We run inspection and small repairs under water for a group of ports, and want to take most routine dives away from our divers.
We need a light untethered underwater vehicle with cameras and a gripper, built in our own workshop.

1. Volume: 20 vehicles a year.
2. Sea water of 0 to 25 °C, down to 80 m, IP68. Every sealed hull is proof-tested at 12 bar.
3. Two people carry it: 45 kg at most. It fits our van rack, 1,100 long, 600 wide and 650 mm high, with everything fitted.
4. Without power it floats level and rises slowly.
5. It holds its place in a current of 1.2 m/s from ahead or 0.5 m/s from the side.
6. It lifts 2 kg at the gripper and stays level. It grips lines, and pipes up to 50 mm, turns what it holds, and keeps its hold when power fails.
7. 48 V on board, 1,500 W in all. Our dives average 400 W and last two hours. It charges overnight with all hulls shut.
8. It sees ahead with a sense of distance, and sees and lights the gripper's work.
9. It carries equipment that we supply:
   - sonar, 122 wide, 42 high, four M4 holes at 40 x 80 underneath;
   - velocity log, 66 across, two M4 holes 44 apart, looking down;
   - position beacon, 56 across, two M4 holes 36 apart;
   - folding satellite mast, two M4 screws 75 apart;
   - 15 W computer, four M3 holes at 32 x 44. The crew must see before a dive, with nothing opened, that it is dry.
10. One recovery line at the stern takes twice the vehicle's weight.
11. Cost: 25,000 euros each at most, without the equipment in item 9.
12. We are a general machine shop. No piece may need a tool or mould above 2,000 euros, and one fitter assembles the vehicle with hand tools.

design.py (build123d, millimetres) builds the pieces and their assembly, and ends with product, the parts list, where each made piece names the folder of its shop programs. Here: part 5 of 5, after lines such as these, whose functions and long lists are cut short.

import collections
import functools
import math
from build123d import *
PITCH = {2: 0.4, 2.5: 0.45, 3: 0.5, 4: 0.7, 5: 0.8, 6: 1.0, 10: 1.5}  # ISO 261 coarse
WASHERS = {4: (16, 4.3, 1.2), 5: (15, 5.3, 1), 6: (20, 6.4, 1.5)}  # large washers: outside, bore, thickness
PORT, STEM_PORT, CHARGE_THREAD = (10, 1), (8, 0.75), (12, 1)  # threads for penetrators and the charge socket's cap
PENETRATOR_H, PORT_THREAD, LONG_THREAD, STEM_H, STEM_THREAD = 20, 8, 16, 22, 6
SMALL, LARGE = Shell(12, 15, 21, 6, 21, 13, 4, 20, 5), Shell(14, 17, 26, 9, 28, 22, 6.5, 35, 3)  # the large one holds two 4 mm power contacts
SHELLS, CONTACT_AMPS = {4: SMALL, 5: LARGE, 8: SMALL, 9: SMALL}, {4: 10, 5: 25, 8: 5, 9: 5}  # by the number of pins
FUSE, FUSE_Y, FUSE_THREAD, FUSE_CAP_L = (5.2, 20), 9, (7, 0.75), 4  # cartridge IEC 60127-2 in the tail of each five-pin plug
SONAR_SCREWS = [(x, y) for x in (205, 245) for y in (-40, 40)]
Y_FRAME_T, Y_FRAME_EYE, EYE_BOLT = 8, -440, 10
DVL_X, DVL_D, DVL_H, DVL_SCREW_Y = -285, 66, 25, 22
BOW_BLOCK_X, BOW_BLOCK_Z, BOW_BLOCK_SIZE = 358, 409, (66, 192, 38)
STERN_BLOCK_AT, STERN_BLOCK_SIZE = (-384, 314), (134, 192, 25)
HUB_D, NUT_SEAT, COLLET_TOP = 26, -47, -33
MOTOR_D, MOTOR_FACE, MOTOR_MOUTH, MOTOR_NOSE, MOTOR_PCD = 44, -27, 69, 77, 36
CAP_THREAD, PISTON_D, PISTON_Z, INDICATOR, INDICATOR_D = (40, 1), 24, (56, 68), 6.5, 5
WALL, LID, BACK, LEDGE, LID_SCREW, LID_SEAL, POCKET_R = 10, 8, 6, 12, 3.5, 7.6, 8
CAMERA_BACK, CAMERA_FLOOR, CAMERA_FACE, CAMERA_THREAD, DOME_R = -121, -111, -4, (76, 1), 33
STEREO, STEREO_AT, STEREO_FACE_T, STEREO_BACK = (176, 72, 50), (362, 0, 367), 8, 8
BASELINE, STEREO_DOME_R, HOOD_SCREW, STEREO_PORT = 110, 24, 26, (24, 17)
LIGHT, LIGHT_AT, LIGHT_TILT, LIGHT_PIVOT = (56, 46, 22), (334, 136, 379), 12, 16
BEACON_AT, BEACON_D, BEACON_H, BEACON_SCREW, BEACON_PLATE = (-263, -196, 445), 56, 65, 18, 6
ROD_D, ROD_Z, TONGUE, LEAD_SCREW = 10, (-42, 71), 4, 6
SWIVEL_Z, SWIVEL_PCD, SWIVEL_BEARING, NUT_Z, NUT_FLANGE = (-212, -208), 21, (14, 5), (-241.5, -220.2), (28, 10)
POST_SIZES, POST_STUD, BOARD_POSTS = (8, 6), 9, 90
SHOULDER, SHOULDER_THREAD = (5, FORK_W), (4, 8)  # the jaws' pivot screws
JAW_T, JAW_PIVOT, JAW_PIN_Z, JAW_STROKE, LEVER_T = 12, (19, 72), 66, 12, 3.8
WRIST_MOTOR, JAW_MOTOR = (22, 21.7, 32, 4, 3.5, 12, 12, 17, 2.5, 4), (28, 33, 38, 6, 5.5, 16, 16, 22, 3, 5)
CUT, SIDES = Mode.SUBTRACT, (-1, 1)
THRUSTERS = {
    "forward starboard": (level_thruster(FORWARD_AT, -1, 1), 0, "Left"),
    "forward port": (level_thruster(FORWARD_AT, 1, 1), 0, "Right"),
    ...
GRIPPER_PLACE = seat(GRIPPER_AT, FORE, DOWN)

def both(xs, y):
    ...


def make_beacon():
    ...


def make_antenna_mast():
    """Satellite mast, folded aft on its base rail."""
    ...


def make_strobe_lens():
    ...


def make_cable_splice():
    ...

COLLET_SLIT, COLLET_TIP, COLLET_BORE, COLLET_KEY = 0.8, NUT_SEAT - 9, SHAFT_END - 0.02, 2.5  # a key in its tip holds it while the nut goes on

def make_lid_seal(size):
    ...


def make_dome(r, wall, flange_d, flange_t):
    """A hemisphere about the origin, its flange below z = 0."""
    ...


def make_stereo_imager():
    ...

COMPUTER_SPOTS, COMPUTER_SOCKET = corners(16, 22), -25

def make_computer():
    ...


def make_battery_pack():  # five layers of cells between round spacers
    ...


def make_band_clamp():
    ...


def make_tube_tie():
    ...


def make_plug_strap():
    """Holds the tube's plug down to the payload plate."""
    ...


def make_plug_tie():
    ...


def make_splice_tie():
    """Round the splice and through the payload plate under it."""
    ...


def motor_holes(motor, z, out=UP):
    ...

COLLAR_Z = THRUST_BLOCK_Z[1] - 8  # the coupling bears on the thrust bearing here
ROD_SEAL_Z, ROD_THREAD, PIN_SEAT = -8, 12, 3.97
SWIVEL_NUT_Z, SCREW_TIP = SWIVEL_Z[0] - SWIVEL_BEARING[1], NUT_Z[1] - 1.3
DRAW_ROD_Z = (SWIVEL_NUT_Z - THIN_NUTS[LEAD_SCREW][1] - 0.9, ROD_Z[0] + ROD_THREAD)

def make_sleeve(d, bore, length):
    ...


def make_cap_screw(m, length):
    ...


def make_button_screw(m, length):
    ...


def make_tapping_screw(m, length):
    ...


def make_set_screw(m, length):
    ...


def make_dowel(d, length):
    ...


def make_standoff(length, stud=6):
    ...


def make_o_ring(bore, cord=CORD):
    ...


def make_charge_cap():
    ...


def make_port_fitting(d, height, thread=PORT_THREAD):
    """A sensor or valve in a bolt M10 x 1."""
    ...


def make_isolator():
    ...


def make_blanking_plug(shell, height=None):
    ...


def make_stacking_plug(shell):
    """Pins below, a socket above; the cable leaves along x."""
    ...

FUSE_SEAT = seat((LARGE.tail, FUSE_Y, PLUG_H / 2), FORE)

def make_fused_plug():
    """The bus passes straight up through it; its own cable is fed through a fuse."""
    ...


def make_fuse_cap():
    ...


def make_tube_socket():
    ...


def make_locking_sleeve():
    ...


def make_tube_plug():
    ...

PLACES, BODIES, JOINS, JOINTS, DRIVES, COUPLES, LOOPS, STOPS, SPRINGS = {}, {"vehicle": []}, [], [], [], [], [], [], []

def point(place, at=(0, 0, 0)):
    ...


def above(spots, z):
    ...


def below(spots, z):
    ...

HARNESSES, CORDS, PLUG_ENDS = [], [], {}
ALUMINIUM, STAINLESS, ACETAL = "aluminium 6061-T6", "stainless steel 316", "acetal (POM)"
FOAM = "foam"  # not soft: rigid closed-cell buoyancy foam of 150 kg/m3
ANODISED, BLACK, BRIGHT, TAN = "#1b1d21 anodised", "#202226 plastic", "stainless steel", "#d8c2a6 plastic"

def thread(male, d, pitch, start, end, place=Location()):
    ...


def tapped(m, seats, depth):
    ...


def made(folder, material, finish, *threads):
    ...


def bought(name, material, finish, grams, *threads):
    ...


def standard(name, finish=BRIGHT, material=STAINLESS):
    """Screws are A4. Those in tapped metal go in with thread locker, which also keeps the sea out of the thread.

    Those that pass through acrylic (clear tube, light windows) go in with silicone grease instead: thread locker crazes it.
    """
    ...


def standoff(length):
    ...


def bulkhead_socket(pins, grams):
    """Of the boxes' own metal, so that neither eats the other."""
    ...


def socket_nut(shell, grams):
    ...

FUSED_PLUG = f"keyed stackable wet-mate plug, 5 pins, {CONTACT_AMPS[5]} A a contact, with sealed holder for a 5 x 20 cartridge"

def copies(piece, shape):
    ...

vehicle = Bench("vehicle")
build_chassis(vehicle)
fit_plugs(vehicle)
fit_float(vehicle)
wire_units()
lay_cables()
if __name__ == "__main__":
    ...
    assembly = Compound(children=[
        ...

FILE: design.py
        *copies("Stereo imager", make_stereo_imager()),  # Stereo imager
        *copies("Stereo face seal", make_lid_seal(STEREO)),  # Stereo face seal
        *copies("Stereo dome", make_dome(STEREO_DOME_R, 4, 2 * STEREO_DOME_R + 6, 3)),  # Stereo dome
        *copies("Light seal", make_lid_seal(LIGHT)),  # Light seal
        *copies("Isolator", make_isolator()),  # Isolator
        *copies("Relief valve", make_port_fitting(13, 16)),  # Relief valve
        *copies("Charge socket", make_port_fitting(12, 16)),  # Charge socket
        *copies("Charge cap", make_charge_cap()),  # Charge cap
        *copies("Battery pack", make_battery_pack()),  # Battery pack
        *copies("Band clamp", make_band_clamp()),  # Band clamp
        *copies("Plug 5-pin", make_fused_plug()),  # Plug 5-pin
        *copies("Fuse cap", make_fuse_cap()),  # Fuse cap
        *copies("Thruster fuse", make_dowel(*FUSE)),  # Thruster fuse
        *copies("Light fuse", make_dowel(*FUSE)),  # Light fuse
        *copies("Plug 9-pin", make_stacking_plug(SMALL)),  # Plug 9-pin
        *copies("Plug 8-pin", make_stacking_plug(SMALL)),  # Plug 8-pin
        *copies("Plug 4-pin", make_stacking_plug(SMALL)),  # Plug 4-pin
        *copies("Blanking plug", make_blanking_plug(SMALL)),  # Blanking plug
        *copies("Bus blanking plug", make_blanking_plug(LARGE)),  # Bus blanking plug
        *copies("Beacon", make_beacon()),  # Beacon
        *copies("Block spacer", make_sleeve(20, 4.3, 6)),  # Block spacer
        *copies("Bow sleeve", make_sleeve(8, 4.3, BOW_BLOCK_SIZE[2] - 10)),  # Bow sleeve
        *copies("Wide washer M4", make_sleeve(*WASHERS[4])),  # Wide washer M4
        *copies("Computer", make_computer()),  # Computer
        *copies("Tube socket", make_tube_socket()),  # Tube socket
        *copies("Tube plug", make_tube_plug()),  # Tube plug
        *copies("Locking sleeve", make_locking_sleeve()),  # Locking sleeve
        *copies("Tube tie", make_tube_tie()),  # Tube tie
        *copies("Plug strap", make_plug_strap()),  # Plug strap
        *copies("Plug tie", make_plug_tie()),  # Plug tie
        *copies("Antenna mast", make_antenna_mast()),  # Antenna mast
        *copies("Strobe lens", make_strobe_lens()),  # Strobe lens
        *copies("Cable splice", make_cable_splice()),  # Cable splice
        *copies("Splice tie", make_splice_tie()),  # Splice tie
        *copies("Stern sleeve", make_sleeve(10, 5.3, STERN_BLOCK_SIZE[2])),  # Stern sleeve
        *copies("Black screw M4x16", make_button_screw(4, 16)),  # Black screw M4x16
        *copies("Black screw M5x25", make_button_screw(5, 25)),  # Black screw M5x25
        *copies("Black screw M5x30", make_button_screw(5, 30)),  # Black screw M5x30
        *copies("Black screw M5x35", make_button_screw(5, 35)),  # Black screw M5x35
        *copies("Button screw M2.5x6", make_button_screw(2.5, 6)),  # Button screw M2.5x6
        *copies("Button screw M3x10", make_button_screw(3, 10)),  # Button screw M3x10
        *copies("Button screw M3x12", make_button_screw(3, 12)),  # Button screw M3x12
        *copies("Button screw M3x14", make_button_screw(3, 14)),  # Button screw M3x14
        *copies("Button screw M3x4", make_button_screw(3, 4)),  # Button screw M3x4
        *copies("Button screw M3x5", make_button_screw(3, 5)),  # Button screw M3x5
        *copies("Button screw M3x6", make_button_screw(3, 6)),  # Button screw M3x6
        *copies("Button screw M3x8", make_button_screw(3, 8)),  # Button screw M3x8
        *copies("Button screw M4x10", make_button_screw(4, 10)),  # Button screw M4x10
        *copies("Button screw M4x12", make_button_screw(4, 12)),  # Button screw M4x12
        *copies("Button screw M4x20", make_button_screw(4, 20)),  # Button screw M4x20
        *copies("Button screw M5x20", make_button_screw(5, 20)),  # Button screw M5x20
        *copies("Button screw M5x25", make_button_screw(5, 25)),  # Button screw M5x25
        *copies("Button screw M6x16", make_button_screw(6, 16)),  # Button screw M6x16
        *copies("Button screw M6x25", make_button_screw(6, 25)),  # Button screw M6x25
        *copies("Button screw M6x35", make_button_screw(6, 35)),  # Button screw M6x35
        *copies("Cap screw M3x14", make_cap_screw(3, 14)),  # Cap screw M3x14
        *copies("Cap screw M3x18", make_cap_screw(3, 18)),  # Cap screw M3x18
        *copies("Cap screw M3x25", make_cap_screw(3, 25)),  # Cap screw M3x25
        *copies("Cap screw M3x30", make_cap_screw(3, 30)),  # Cap screw M3x30
        *copies("Cap screw M3x45", make_cap_screw(3, 45)),  # Cap screw M3x45
        *copies("Cap screw M3x55", make_cap_screw(3, 55)),  # Cap screw M3x55
        *copies("Cap screw M3x65", make_cap_screw(3, 65)),  # Cap screw M3x65
        *copies("Cap screw M4x40", make_cap_screw(4, 40)),  # Cap screw M4x40
        *copies("Cap screw M4x50", make_cap_screw(4, 50)),  # Cap screw M4x50
        *copies("Cap screw M6x35", make_cap_screw(6, 35)),  # Cap screw M6x35
        *copies("Cap screw M6x55", make_cap_screw(6, 55)),  # Cap screw M6x55
        *copies("Dowel 3x8", make_dowel(3, 8)),  # Dowel 3x8
        *copies("O-ring 20.5x2", make_o_ring(20.5, 2)),  # O-ring 20.5x2
        *copies("O-ring 34.5x2", make_o_ring(34.5, 2)),  # O-ring 34.5x2
        *copies("O-ring 45x2", make_o_ring(45, 2)),  # O-ring 45x2
        *copies("O-ring 50.5x2", make_o_ring(50.5, 2)),  # O-ring 50.5x2
        *copies("O-ring 54.5x2", make_o_ring(54.5, 2)),  # O-ring 54.5x2
        *copies("O-ring 65.5x2", make_o_ring(65.5, 2)),  # O-ring 65.5x2
        *copies("O-ring 72.5x2", make_o_ring(72.5, 2)),  # O-ring 72.5x2
        *copies("O-ring 80x2", make_o_ring(80, 2)),  # O-ring 80x2
        *copies("O-ring 8x1", make_o_ring(8, 1)),  # O-ring 8x1
        *copies("Set screw M3x3", make_set_screw(3, 3)),  # Set screw M3x3
        *copies("Set screw M3x4", make_set_screw(3, 4)),  # Set screw M3x4
        *copies("Standoff M3x16", make_standoff(16)),  # Standoff M3x16
        *copies("Standoff M3x25", make_standoff(25)),  # Standoff M3x25
        *copies("Standoff M3x5", make_standoff(5)),  # Standoff M3x5
        *copies("Standoff M3x90", make_standoff(90)),  # Standoff M3x90
        *copies("Tapping screw 2.2x6.5", make_tapping_screw(2.2, 6.5)),  # Tapping screw 2.2x6.5
        *copies("Tapping screw 2.9x6.5", make_tapping_screw(2.9, 6.5)),  # Tapping screw 2.9x6.5
        *copies("Tapping screw 2.9x16", make_tapping_screw(2.9, 16)),  # Tapping screw 2.9x16
    ])

    def swim(turns, lift):
        """Opposite hands turn opposite ways."""
        return {name: 360 * (lift if "vertical" in name else turns) * (1 if hand == "Right" else -1) for name, (_, _, hand) in THRUSTERS.items()}

    product = {
        "name": "Seven-thruster underwater vehicle with gripper",
        "yearly": 20,
        "pieces": {
            "Lower deck": made("lower_deck", "HDPE", BLACK),
            "Sonar rail": made("sonar_rail", "HDPE", BLACK),
            "Chin block": made("chin_block", FOAM, "#54565b paint"),
            "Ballast plate": made("ballast_plate", STAINLESS, BRIGHT),
            "Y frame": made("y_frame", ALUMINIUM, ANODISED),
            "Gripper nose": made("gripper_nose", ALUMINIUM, ANODISED),
            "Wrist spindle": made("wrist_spindle", STAINLESS, BRIGHT),
            "Push rod": made("push_rod", STAINLESS, "chrome", thread(False, LEAD_SCREW, 1, ROD_Z[0], ROD_Z[0] + ROD_THREAD + 2)),
            "Gripper head": made("gripper_head", ALUMINIUM, "#4a5566 anodised"),
            "Head cover": made("head_cover", ALUMINIUM, "#4a5566 anodised"),
            "Jaw": made("jaw", ALUMINIUM, ANODISED),
            "Wrist wheel": made("wrist_wheel", "phosphor bronze", "bronze"),
            "Motor plate": made("motor_plate", ALUMINIUM, "aluminium"),
            "Wrist pinion": made("wrist_pinion", "stainless steel 303", BRIGHT),
            "Thrust block": made("thrust_block", ALUMINIUM, "aluminium"),
            "Screw coupling": made("screw_coupling", "stainless steel 303", BRIGHT, thread(False, LEAD_SCREW, 1, COLLAR_Z + 9, COLLAR_Z - 1)),
            "Lead screw": made("lead_screw", "stainless steel 303", BRIGHT, thread(True, LEAD_SCREW, 1, SCREW_TIP, COLLAR_Z - 1)),
            "Draw rod": made("draw_rod", "stainless steel 303", BRIGHT, thread(True, LEAD_SCREW, 1, DRAW_ROD_Z[1], ROD_Z[0]), thread(True, LEAD_SCREW, 1, DRAW_ROD_Z[0], SWIVEL_NUT_Z)),
            "Jaw nut": made("jaw_nut", "phosphor bronze", "bronze", thread(False, LEAD_SCREW, 1, NUT_Z[0], SCREW_TIP)),
            "Swivel plate": made("swivel_plate", "phosphor bronze", "bronze"),
            "Guide post": made("guide_post", "stainless steel 303", BRIGHT, thread(True, 3, PITCH[3], -POST_STUD, -1.1)),
            "Gripper board": made("gripper_board", "FR4", "green"),
            "Gripper barrel": made("gripper_barrel", ALUMINIUM, ANODISED),
            "Gripper guide": made("gripper_guide", ACETAL, BLACK),
            "Gripper tail": made("gripper_tail", ALUMINIUM, ANODISED),
            "Skid": made("skid", "HDPE", BLACK),
            "Skid gusset": made("skid_gusset", "HDPE", BLACK),
            "Thruster housing": made("thruster_housing", ALUMINIUM, ANODISED, thread(False, *CAP_THREAD, MOTOR_MOUTH, 62)),
            "Thruster shaft": made("thruster_shaft", STAINLESS, BRIGHT),
            "Bearing carrier": made("bearing_carrier", ALUMINIUM, "aluminium"),
            "Thruster board": made("thruster_board", "FR4", "green"),
            "Thruster cap": made("thruster_cap", ALUMINIUM, ANODISED, thread(True, *CAP_THREAD, 61, MOTOR_MOUTH - 2)),
            "Compensator spring": made("compensator_spring", STAINLESS, BRIGHT),
            "Compensator piston": made("compensator_piston", ACETAL, "white plastic"),
            "Duct": made("duct", "PA12", BLACK),
            "Collet": made("collet", STAINLESS, BRIGHT, thread(True, 5, PITCH[5], COLLET_TIP, NUT_SEAT)),
            "Cone sleeve": made("cone_sleeve", STAINLESS, BRIGHT),
            "Left propeller": made("left_propeller", "PA12", BLACK),
            "Right propeller": made("right_propeller", "PA12", BLACK),
            "Hub collar": made("hub_collar", STAINLESS, BRIGHT),
            "Power box": made("power_box", ALUMINIUM, ANODISED),
            "Power board": made("power_board", "FR4", "green"),
            "Power lid": made("power_lid", ALUMINIUM, ANODISED),
            "Module plate": made("module_plate", "aluminium 5052-H32", "#33373d anodised"),
            "Comms box": made("comms_box", ALUMINIUM, ANODISED),
            "Comms board": made("comms_board", "FR4", "green"),
            "Comms lid": made("comms_lid", ALUMINIUM, ANODISED),
            "Sonar plate": made("sonar_plate", ALUMINIUM, ANODISED),
            "Upper deck": made("upper_deck", "HDPE", BLACK),
            "Float post": made("float_post", ALUMINIUM, ANODISED),
            "Thruster mount": made("thruster_mount", ACETAL, BLACK),
            "Attitude box": made("attitude_box", ACETAL, BLACK),
            "Attitude board": made("attitude_board", "FR4", "green"),
            "Attitude lid": made("attitude_lid", ALUMINIUM, ANODISED),
            "Camera housing": made("camera_housing", ALUMINIUM, ANODISED, thread(True, *CAMERA_THREAD, CAMERA_FACE, -12)),
            "Camera chassis": made("camera_chassis", "PA12", BLACK),
            "Tilt pinion": made("tilt_pinion", "PA12", BLACK),
            "Tilt cradle": made("tilt_cradle", "PA12", BLACK),
            "Camera board": made("camera_board", "FR4", "green"),
            "Dome ring": made("dome_ring", ALUMINIUM, ANODISED, thread(False, *CAMERA_THREAD, -12, -3)),
            "Camera collar": made("camera_collar", "PA12", BLACK),
            "Stereo housing": made("stereo_housing", ALUMINIUM, ANODISED),
            "Stereo face": made("stereo_face", ALUMINIUM, ANODISED),
            "Lens hood": made("lens_hood", "PA12", BLACK),
            "Stereo cheek": made("stereo_cheek", ALUMINIUM, ANODISED),
            "Light body": made("light_body", ALUMINIUM, ANODISED),
            "Light board": made("light_board", "FR4", "green"),
            "Light window": made("light_window", "acrylic", "clear"),
            "Light bezel": made("light_bezel", ALUMINIUM, ANODISED),
            "Light bracket": made("light_bracket", "aluminium 5052-H32", ANODISED),
            "Side frame": made("side_frame", ALUMINIUM, ANODISED),
            "Pod saddle": made("pod_saddle", "PA12", BLACK),
            "Pod tail": made("pod_tail", ALUMINIUM, "#0c0d10 anodised"),
            "Battery board": made("battery_board", "FR4", "green"),
            "Battery tray": made("battery_tray", ALUMINIUM, "aluminium"),
            "Battery pad": made("battery_pad", "rubber CR", "black rubber"),
            "Nose pad": made("nose_pad", "rubber CR", "black rubber"),
            "Pod tube": made("pod_tube", ALUMINIUM, "#0c0d10 anodised"),
            "Pod nose": made("pod_nose", ALUMINIUM, "#0c0d10 anodised"),
            "Float": made("float", FOAM, "#c22a22 paint"),
            "Payload plate": made("payload_plate", "HDPE", BLACK),
            "Beacon spacer": made("beacon_spacer", ALUMINIUM, ANODISED),
            "Beacon bracket": made("beacon_bracket", ALUMINIUM, ANODISED),
            "Bow block": made("bow_block", FOAM, TAN),
            "Tube flange": made("tube_flange", ALUMINIUM, ANODISED),
            "Computer tray": made("computer_tray", ALUMINIUM, "aluminium"),
            "Heat ring": made("heat_ring", ALUMINIUM, "aluminium"),
            "Tray ring": made("tray_ring", "PA12", BLACK),
            "Tube board": made("tube_board", "FR4", "green"),
            "Aft cap": made("aft_cap", ALUMINIUM, ANODISED),
            "Clear tube": made("clear_tube", "acrylic", "clear"),
            "Front cap": made("front_cap", ALUMINIUM, ANODISED),
            "Tube saddle": made("tube_saddle", "PA12", BLACK),
            "Stern block": made("stern_block", FOAM, TAN),
            "Potting insert M5x16": bought("potting insert M5, 12 x 16", STAINLESS, BRIGHT, 11, thread(False, 5, 0.8, 0, -16)),
            "Wide washer M6": bought("large or penny washer M6, 20 x 1.5, stainless A4", STAINLESS, BRIGHT, 3.3),
            "Float washer": bought("large or penny washer M6, 30 x 1.5, stainless A4", STAINLESS, BRIGHT, 8),
            "Lock nut M6": standard("ISO7040 M6"),
            "Thin nut M6": standard("ISO4035 M6"),
            "Thin nut M10": standard("ISO4035 M10"),
            "Wide washer M5": bought("large or penny washer M5, 15 x 1, stainless A4", STAINLESS, BRIGHT, 1.2),
            "Eye bolt": bought("eye bolt DIN 580 M10, 230 kg along its shank and 115 across, stainless A4", STAINLESS, BRIGHT, 105, thread(True, EYE_BOLT, PITCH[EYE_BOLT], 0, -17)),
            "Velocity log": bought("Doppler velocity log 1 MHz, 24 V 4 W, Ethernet", ALUMINIUM, ANODISED, 170, *tapped(4, above(both([0], DVL_SCREW_Y), 0), 10)),
            "Bearing 6802 outer ring": standard("BEARING 6802"),
            "Bearing 6802 inner ring": standard("BEARING 6802"),
            "Support ring": bought("support washer DIN 988 S 20 x 28 x 2", "spring steel", "steel", 4.7),
            "Grip bearing shaft washer": bought("thrust ball bearing 51102, 15 x 28 x 9", "bearing steel 100Cr6", "steel", 9.1),
            "Grip bearing housing washer": bought("thrust ball bearing 51102, 15 x 28 x 9", "bearing steel 100Cr6", "steel", 8.9),
            "Grip bearing balls": bought("thrust ball bearing 51102, 15 x 28 x 9", "bearing steel 100Cr6", "steel", 6),
            "Shaft seal 20x32": bought("rotary shaft seal 20 x 32 x 7, pressure type with PTFE lip, for 25 bar", "rubber NBR", "black rubber", 8),
            "Vent plug": bought("vent plug M6 with O-ring", STAINLESS, BRIGHT, 16, thread(True, 6, 1, 0, -6)),
            "Cross pin": bought("hardened dowel pin 4 m6 x 12, stainless 17-4 PH", "stainless steel 17-4 PH", BRIGHT, 1.2),
            "Jaw bush": bought("plain polymer bush 5 x 7 x 10, for use under water", ACETAL, BLACK, 0.3),
            "Anode": bought("zinc button anode 22 x 6, for an M4 screw", "zinc", "zinc", 15.6),
            "Shoulder screw": bought("shoulder screw 5 x 20, M4, stainless A4", STAINLESS, BRIGHT, 5, thread(True, 4, 0.7, -SHOULDER[1] - 2, -SHOULDER[1] - SHOULDER_THREAD[1])),
            "Thick washer M4": bought("thick washer DIN 7349 M4, 12 x 1.6, stainless A4", STAINLESS, BRIGHT, 1.2),
            "Lock nut M4": standard("ISO10511 M4"),
            "Wrist motor": bought("wrist gear motor with Hall encoder, brushed, 22 mm planetary, 12 V 5 W, 90 rpm, 0.25 N m", "steel", "steel", 82, *tapped(2.5, motor_holes(WRIST_MOTOR, 0), 4)),
            "Wrist motor shaft": bought("wrist gear motor with Hall encoder, brushed, 22 mm planetary, 12 V 5 W, 90 rpm, 0.25 N m", "steel C45", "steel", 1.5),
            "Thrust bearing housing washer": bought("thrust ball bearing F8-16M, 8 x 16 x 5", "bearing steel 100Cr6", "steel", 2.5),
            "Thrust bearing shaft washer": bought("thrust ball bearing F8-16M, 8 x 16 x 5", "bearing steel 100Cr6", "steel", 1.5),
            "Thrust washer": bought("shim washer DIN 988 6 x 12 x 0.5", "steel", "steel", 0.3),
            "Swivel bearing housing washer": bought("thrust ball bearing F6-14M, 6 x 14 x 5", "bearing steel 100Cr6", "steel", 2.2),
            "Swivel bearing shaft washer": bought("thrust ball bearing F6-14M, 6 x 14 x 5", "bearing steel 100Cr6", "steel", 1.3),
            "Jaw motor": bought("jaw gear motor with Hall encoder, brushed, 28 mm planetary, 12 V 8 W, 60 rpm, 0.6 N m", "steel", "steel", 171, *tapped(3, motor_holes(JAW_MOTOR, 0), 5)),
            "Jaw motor shaft": bought("jaw gear motor with Hall encoder, brushed, 28 mm planetary, 12 V 8 W, 60 rpm, 0.6 N m", "steel C45", "steel", 5),
            "Penetrator": bought("potted cable penetrator M10 x 1 with O-ring and leads", ALUMINIUM, ANODISED, 9, thread(True, *PORT, 0, -PORT_THREAD)),
            "Thumbscrew": bought("knurled thumb screw M5 x 12, with collar, head 20 x 11.5", STAINLESS, BRIGHT, 15.7, thread(True, 5, 0.8, 0, -12)),
            "Shaft seal 8x22": bought("rotary shaft seal 8 x 22 x 7, pressure type, fkm", "rubber FKM", "black rubber", 5),
            "Bearing 688 outer ring": standard("BEARING 688"),
            "Bearing 688 inner ring": standard("BEARING 688"),
            "Thruster stator": bought("frameless brushless motor 36 x 26, 48 V 400 W in oil, 0.7 N m, 4600 rpm", "laminated silicon steel", "copper", 135),
            "Thruster rotor": bought("frameless brushless motor 36 x 26, 48 V 400 W in oil, 0.7 N m, 4600 rpm", "steel ring with neodymium magnets", "nickel", 59),
            "Circlip": bought("bore circlip DIN 472 38 x 1.5, groove 40 x 1.6", "spring steel", "blackened steel", 3.9) | {"flexible": True},
            "Indicator clip": standard("DIN6799 4") | {"flexible": True},
            "Spindle circlip": bought("shaft circlip DIN 471 15 x 1, groove 14.3 x 1.1", "spring steel", "blackened steel", 0.7) | {"flexible": True},
            "Cable stem": bought("potted cable penetrator M8 x 0.75 with O-ring and leads", ALUMINIUM, ANODISED, 7, thread(True, *STEM_PORT, 0, -STEM_THREAD)),
            "Filler screw": bought("sealing screw M3 x 6 with O-ring, stainless A4", STAINLESS, "blackened steel", 0.5, thread(True, 3, 0.5, 0, -6)),
            "Insert M4x8": standard("INSERT M4x8"),
            "Thick washer M5": bought("thick washer DIN 7349 M5, 15 x 2, stainless A4", STAINLESS, BRIGHT, 2.4),
            "Lock nut M5": standard("ISO7040 M5"),
            "Battery diode": bought("Schottky diode STPS30SM100SFP, 100 V 30 A, three-lead TO-220F with isolated back", "copper", BLACK, 2),
            "Status lamp": bought("potted green LED indicator M8 x 0.75, 2 V 5 mA, with O-ring and leads", "PC", "#7fd030 plastic", 0.8, thread(True, *STEM_PORT, 0, -BACK)),
            "Socket 5-pin": bulkhead_socket(5, 16),
            "Socket 9-pin": bulkhead_socket(9, 9),
            "Socket 8-pin": bulkhead_socket(8, 9),
            "Socket 4-pin": bulkhead_socket(4, 9),
            "Socket nut M12": socket_nut(SMALL, 0.7),
            "Socket nut M14": socket_nut(LARGE, 0.8),
            "Power lid seal": bought("O-ring 170 x 2, NBR 70", "rubber NBR", "black rubber", 2.0),
            "Comms lid seal": bought("O-ring 168 x 2, NBR 70", "rubber NBR", "black rubber", 2.0),
            "Sonar body": bought("multibeam imaging sonar 750 kHz, 24 V 20 W, Ethernet", ALUMINIUM, ANODISED, 900, *tapped(4, below(SONAR_SCREWS, 0), 8)),
            "Sonar bumper": bought("multibeam imaging sonar 750 kHz, 24 V 20 W, Ethernet", "PC", "#1470d8 plastic", 20),
            "Sonar array": bought("multibeam imaging sonar 750 kHz, 24 V 20 W, Ethernet", "PC", "#1470d8 plastic", 60),
            "Long penetrator": bought("potted cable penetrator M10 x 1, thread 16 long, with O-ring and leads", ALUMINIUM, ANODISED, 11, thread(True, *PORT, 0, -LONG_THREAD)),
            "Depth sensor": bought("pressure sensor 100 bar, I2C, 3.3 V, M10 x 1 with O-ring", STAINLESS, BRIGHT, 22, thread(True, *PORT, 0, -LONG_THREAD)),
            "Port nut": standard("ISO4035 M10x1"),
            "Attitude lid seal": bought("O-ring 131 x 2, NBR 70", "rubber NBR", "black rubber", 1.6),
            "Tilt servo": bought("hobby servo micro 13 g, metal gears, 0.18 N m", "PA6-GF30", BLACK, 12.7),
            "Tilt servo output": bought("hobby servo micro 13 g, metal gears, 0.18 N m", "brass", "brass", 0.7),
            "Camera sensor": bought("HD camera module 20 x 20 with focus motor, 5 V 1 W, Ethernet", "PC", BLACK, 9),
            "Camera dome": bought("flanged optical dome 66", "acrylic", "clear", 33),
            "Stereo imager": bought("machine-vision camera 29 mm with wide lens, 24 V 3 W, Ethernet", ALUMINIUM, ANODISED, 110),
            "Stereo face seal": bought("O-ring 131 x 2, NBR 70", "rubber NBR", "black rubber", 1.6),
            "Stereo dome": bought("flanged optical dome 48", "acrylic", "clear", 18),
            "Light seal": bought("O-ring 38 x 2, NBR 70", "rubber NBR", "black rubber", 0.5),
            "Isolator": bought("subsea rotary switch 120 V 5 A, M10 x 1", ALUMINIUM, ANODISED, 14, thread(True, *PORT, 0, -PORT_THREAD)),
            "Relief valve": bought("pressure relief valve 1 bar with hand vent, M10 x 1", ALUMINIUM, ANODISED, 10, thread(True, *PORT, 0, -PORT_THREAD)),
            "Charge socket": bought("wet-mate bulkhead socket, 2 pins, M10 x 1, with O-ring, leads and screw cap", ALUMINIUM, ANODISED, 10, thread(True, *PORT, 0, -PORT_THREAD), thread(True, *CHARGE_THREAD, 16, 5)),
            "Charge cap": bought("wet-mate bulkhead socket, 2 pins, M10 x 1, with O-ring, leads and screw cap", ACETAL, BLACK, 3, thread(False, *CHARGE_THREAD, 5, 17)),
            "Battery pack": bought("lithium-ion pack 13S3P 18650, 48 V 10.5 Ah, with cell protection, balancer and thermistor", "steel", "#2458b0 plastic", 2000),

            "Band clamp": bought("worm-drive band clamp 90 to 110 x 12, stainless A4", STAINLESS, BRIGHT, 36) | {"flexible": True},
            "Plug 5-pin": bought(FUSED_PLUG, "PA6-GF30", BLACK, 20, thread(False, *FUSE_THREAD, 0, -FUSE_CAP_L - 1.5, FUSE_SEAT)),
            "Fuse cap": bought(FUSED_PLUG, "PA6-GF30", BLACK, 0.5, thread(True, *FUSE_THREAD, 0, -FUSE_CAP_L)),
            "Thruster fuse": bought("ceramic fuse 5 x 20, 6.3 A time-lag, breaks 1500 A at 150 V DC", "ceramic", "white plastic", 1.1),
            "Light fuse": bought("ceramic fuse 5 x 20, 1 A time-lag, breaks 1500 A at 150 V DC", "ceramic", "white plastic", 1.1),
            "Plug 9-pin": bought(f"keyed stackable wet-mate plug, 9 pins, {CONTACT_AMPS[9]} A a contact", "PA6-GF30", BLACK, 9),
            "Plug 8-pin": bought(f"keyed stackable wet-mate plug, 8 pins, {CONTACT_AMPS[8]} A a contact", "PA6-GF30", BLACK, 9),
            "Plug 4-pin": bought(f"keyed stackable wet-mate plug, 4 pins, {CONTACT_AMPS[4]} A a contact", "PA6-GF30", BLACK, 9),
            "Blanking plug": bought("wet-mate blanking plug", "PA6-GF30", BLACK, 3),
            "Bus blanking plug": bought("wet-mate blanking plug, large shell", "PA6-GF30", BLACK, 6),
            "Beacon": bought("acoustic positioning beacon, 12 V 6 W, RS-485", ALUMINIUM, ANODISED, 300, *tapped(4, below([(s * BEACON_SCREW, 0) for s in SIDES], 0), 8)),
            "Block spacer": bought("nylon spacer 20 x 4.3 x 6", "PA6", BLACK, 2),
            "Bow sleeve": bought("aluminium round spacer M4 x 28, plain, outside 8, anodised", ALUMINIUM, ANODISED, 2.7),
            "Wide washer M4": bought("large or penny washer M4, 16 x 1.2, stainless A4", STAINLESS, BRIGHT, 1.8),
            "Computer": bought("embedded computer module, cooled through its base plate, with heat sink, 12 V 15 W, two Ethernet ports", ALUMINIUM, "aluminium", 120, *tapped(3, below(COMPUTER_SPOTS, 0), 6)),
            "Tube socket": bought("wet-mate bulkhead socket, 9 pins, M10 x 1", ALUMINIUM, ANODISED, 18, thread(True, *PORT, 0, -12), thread(True, 16, 1.5, 24, 8)),
            "Tube plug": bought("wet-mate in-line plug, 9 pins, with locking sleeve", "PC", "black rubber", 80),
            "Locking sleeve": bought("wet-mate in-line plug, 9 pins, with locking sleeve", ACETAL, "#c0223c plastic", 40, thread(False, 16, 1.5, 8, 24)),
            "Tube tie": bought("weatherproof black cable tie, 370 long, 4.8 wide", "PA6", BLACK, 2),
            "Plug strap": bought("hook-and-loop strap 16 x 250", "fabric", "#8ccb3c plastic", 4) | {"flexible": True},
            "Plug tie": bought("weatherproof black cable tie, 200 long, 4.8 wide", "PA6", BLACK, 1.3),
            "Antenna mast": bought("folding satellite antenna mast with strobe, 12 V 1 W, RS-485", ACETAL, BLACK, 380),
            "Strobe lens": bought("folding satellite antenna mast with strobe, 12 V 1 W, RS-485", "PC", "#e8502c plastic", 15),
            "Cable splice": bought("potted in-line cable splice 28 x 212", "PC", BLACK, 130),
            "Splice tie": bought("natural nylon cable tie, 250 long, 4.8 wide", "PA6", "white plastic", 1.4),
            "Stern sleeve": bought("aluminium round spacer M5 x 25, plain, outside 10, anodised", ALUMINIUM, ANODISED, 3.8),
            "Black screw M4x16": standard("ISO7380 M4x16", "blackened steel"),
            "Black screw M5x25": standard("ISO7380 M5x25", "blackened steel"),
            "Black screw M5x30": standard("ISO7380 M5x30", "blackened steel"),
            "Black screw M5x35": standard("ISO7380 M5x35", "blackened steel"),
            "Button screw M2.5x6": standard("ISO7380 M2.5x6"),
            "Button screw M3x10": standard("ISO7380 M3x10"),
            "Button screw M3x12": standard("ISO7380 M3x12"),
            "Button screw M3x14": standard("ISO7380 M3x14"),
            "Button screw M3x4": standard("ISO7380 M3x4"),
            "Button screw M3x5": standard("ISO7380 M3x5"),
            "Button screw M3x6": standard("ISO7380 M3x6"),
            "Button screw M3x8": standard("ISO7380 M3x8"),
            "Button screw M4x10": standard("ISO7380 M4x10"),
            "Button screw M4x12": standard("ISO7380 M4x12"),
            "Button screw M4x20": standard("ISO7380 M4x20"),
            "Button screw M5x20": standard("ISO7380 M5x20"),
            "Button screw M5x25": standard("ISO7380 M5x25"),
            "Button screw M6x16": standard("ISO7380 M6x16"),
            "Button screw M6x25": standard("ISO7380 M6x25"),
            "Button screw M6x35": standard("ISO7380 M6x35"),
            "Cap screw M3x14": standard("ISO4762 M3x14"),
            "Cap screw M3x18": standard("ISO4762 M3x18"),
            "Cap screw M3x25": standard("ISO4762 M3x25"),
            "Cap screw M3x30": standard("ISO4762 M3x30"),
            "Cap screw M3x45": standard("ISO4762 M3x45"),
            "Cap screw M3x55": standard("ISO4762 M3x55"),
            "Cap screw M3x65": standard("ISO4762 M3x65"),
            "Cap screw M4x40": standard("ISO4762 M4x40"),
            "Cap screw M4x50": standard("ISO4762 M4x50"),
            "Cap screw M6x35": standard("ISO4762 M6x35"),
            "Cap screw M6x55": standard("ISO4762 M6x55"),
            "Dowel 3x8": standard("ISO2338 3x8"),
            "O-ring 20.5x2": standard("ORING 20.5x2", "black rubber", "rubber NBR"),
            "O-ring 34.5x2": standard("ORING 34.5x2", "black rubber", "rubber NBR"),
            "O-ring 45x2": standard("ORING 45x2", "black rubber", "rubber NBR"),
            "O-ring 50.5x2": standard("ORING 50.5x2", "black rubber", "rubber NBR"),
            "O-ring 54.5x2": standard("ORING 54.5x2", "black rubber", "rubber NBR"),
            "O-ring 65.5x2": standard("ORING 65.5x2", "black rubber", "rubber NBR"),
            "O-ring 72.5x2": standard("ORING 72.5x2", "black rubber", "rubber NBR"),
            "O-ring 80x2": standard("ORING 80x2", "black rubber", "rubber NBR"),
            "O-ring 8x1": standard("ORING 8x1", "black rubber", "rubber NBR"),
            "Set screw M3x3": standard("ISO4026 M3x3"),
            "Set screw M3x4": standard("ISO4026 M3x4"),
            "Standoff M3x16": standoff(16),
            "Standoff M3x25": standoff(25),
            "Standoff M3x5": standoff(5),
            "Standoff M3x90": standoff(90),
            "Tapping screw 2.2x6.5": standard("TAPPING 2.2x6.5"),
            "Tapping screw 2.9x6.5": standard("TAPPING 2.9x6.5"),
            "Tapping screw 2.9x16": standard("TAPPING 2.9x16"),
        },
        "bodies": BODIES,
        "joins": JOINS,
        "joints": sorted(JOINTS, key=lambda j: ["vehicle", "stowage", "wrist"].index(j["on"])),
        "stops": STOPS,
        "loops": LOOPS,
        "couples": COUPLES,
        "springs": SPRINGS,
        "drives": DRIVES,
        "tools": [{"on": "Gripper head-1", "at": point(GRIPPER_PLACE, (0, 0, JAW_PIVOT[1] + 72)), "payload_kg": 2}],
        "balances": True,  # it swims: level, a little buoyant in sea water, its buoyancy 38 mm above its weight
        # 48 V, 32 A: two pods of 10.5 Ah, each behind a 20 A time-lag fuse and a main switch, joined by two pairs of diodes on the power box's back. They are the only supply.
        #   A pod's 16 A pass two 1.5 mm2 cores and two 10 A contacts a pole; its switch comes on softly, for the bus's capacitors.
        #   Aft bus, 16 A: both aft thrusters, the rear vertical and the forward starboard one. Forward bus, 13 A: the other three and both lights.
        #   Each bus has an XT60, AWG12 leads, wet-mate contacts for 25 A and a 20 A time-lag fuse, which bear its peak of 34 A for seconds.
        #   Each branch is fused in its plug, where it leaves the bus: 6.3 A for a thruster's 0.5 mm2 cable, 1 A for a light's cable and AWG26 leads.
        #   Each thruster's own board drives its motor, sensorless, at 96 kHz, 4 A without end and 8.5 A at the peak; 55 uF at 48 V keep the ripple at its bridge.
        #   The power board has 600 uF, and a chopper that burns up to 1,670 W of braking above 57 V. Each light takes 0.5 A. Five-pin cables.
        # 24 V, 3 A from the power board, 2.1 A taken: sonar, velocity log, stereo camera, computer tube. Nine-pin cables from the communications module, each port fused.
        # 12 V, 3 A from the power board, 2.6 A taken: Ethernet switch, camera (5 V for its servo), attitude and depth sensor, beacon, mast, and the gripper's two bridges and encoders.
        #   Both rails return 4.7 A through the link's 0.75 mm2 core, AWG20 leads and Micro-Fit contacts.
        # Charging: 54.6 V, 3 A through the capped socket in each pod's tail, with the pod shut and its isolator off.
        # Stop: the isolators in the pods' tails cut all supply; each drive's watchdog stops it when the RS-485 bus falls silent.
        "harnesses": HARNESSES,
        "cables": CORDS,
        "order": vehicle.steps,
        "show": [
            {"move": {**swim(2, -3), "camera tilt": 60, "jaws": -2160}, "seconds": 1.5},
            {"move": {**swim(5, -4), "camera tilt": 20, "jaws": -4320, "wrist": 112}, "seconds": 1.5},
            {"move": {**swim(6, -3), "camera tilt": 50, "jaws": -360}, "seconds": 1.5},
            {"move": {**swim(3, 1), "camera tilt": 40, "wrist": -180}, "seconds": 1.5},
            {"move": {**swim(0, 0), "camera tilt": 0, "wrist": 0, "jaws": 0}, "seconds": 1.5},
        ],
        "spec": {"grams": 35000, "volts": 48, "watts": 1500, "ip": 68},
    }
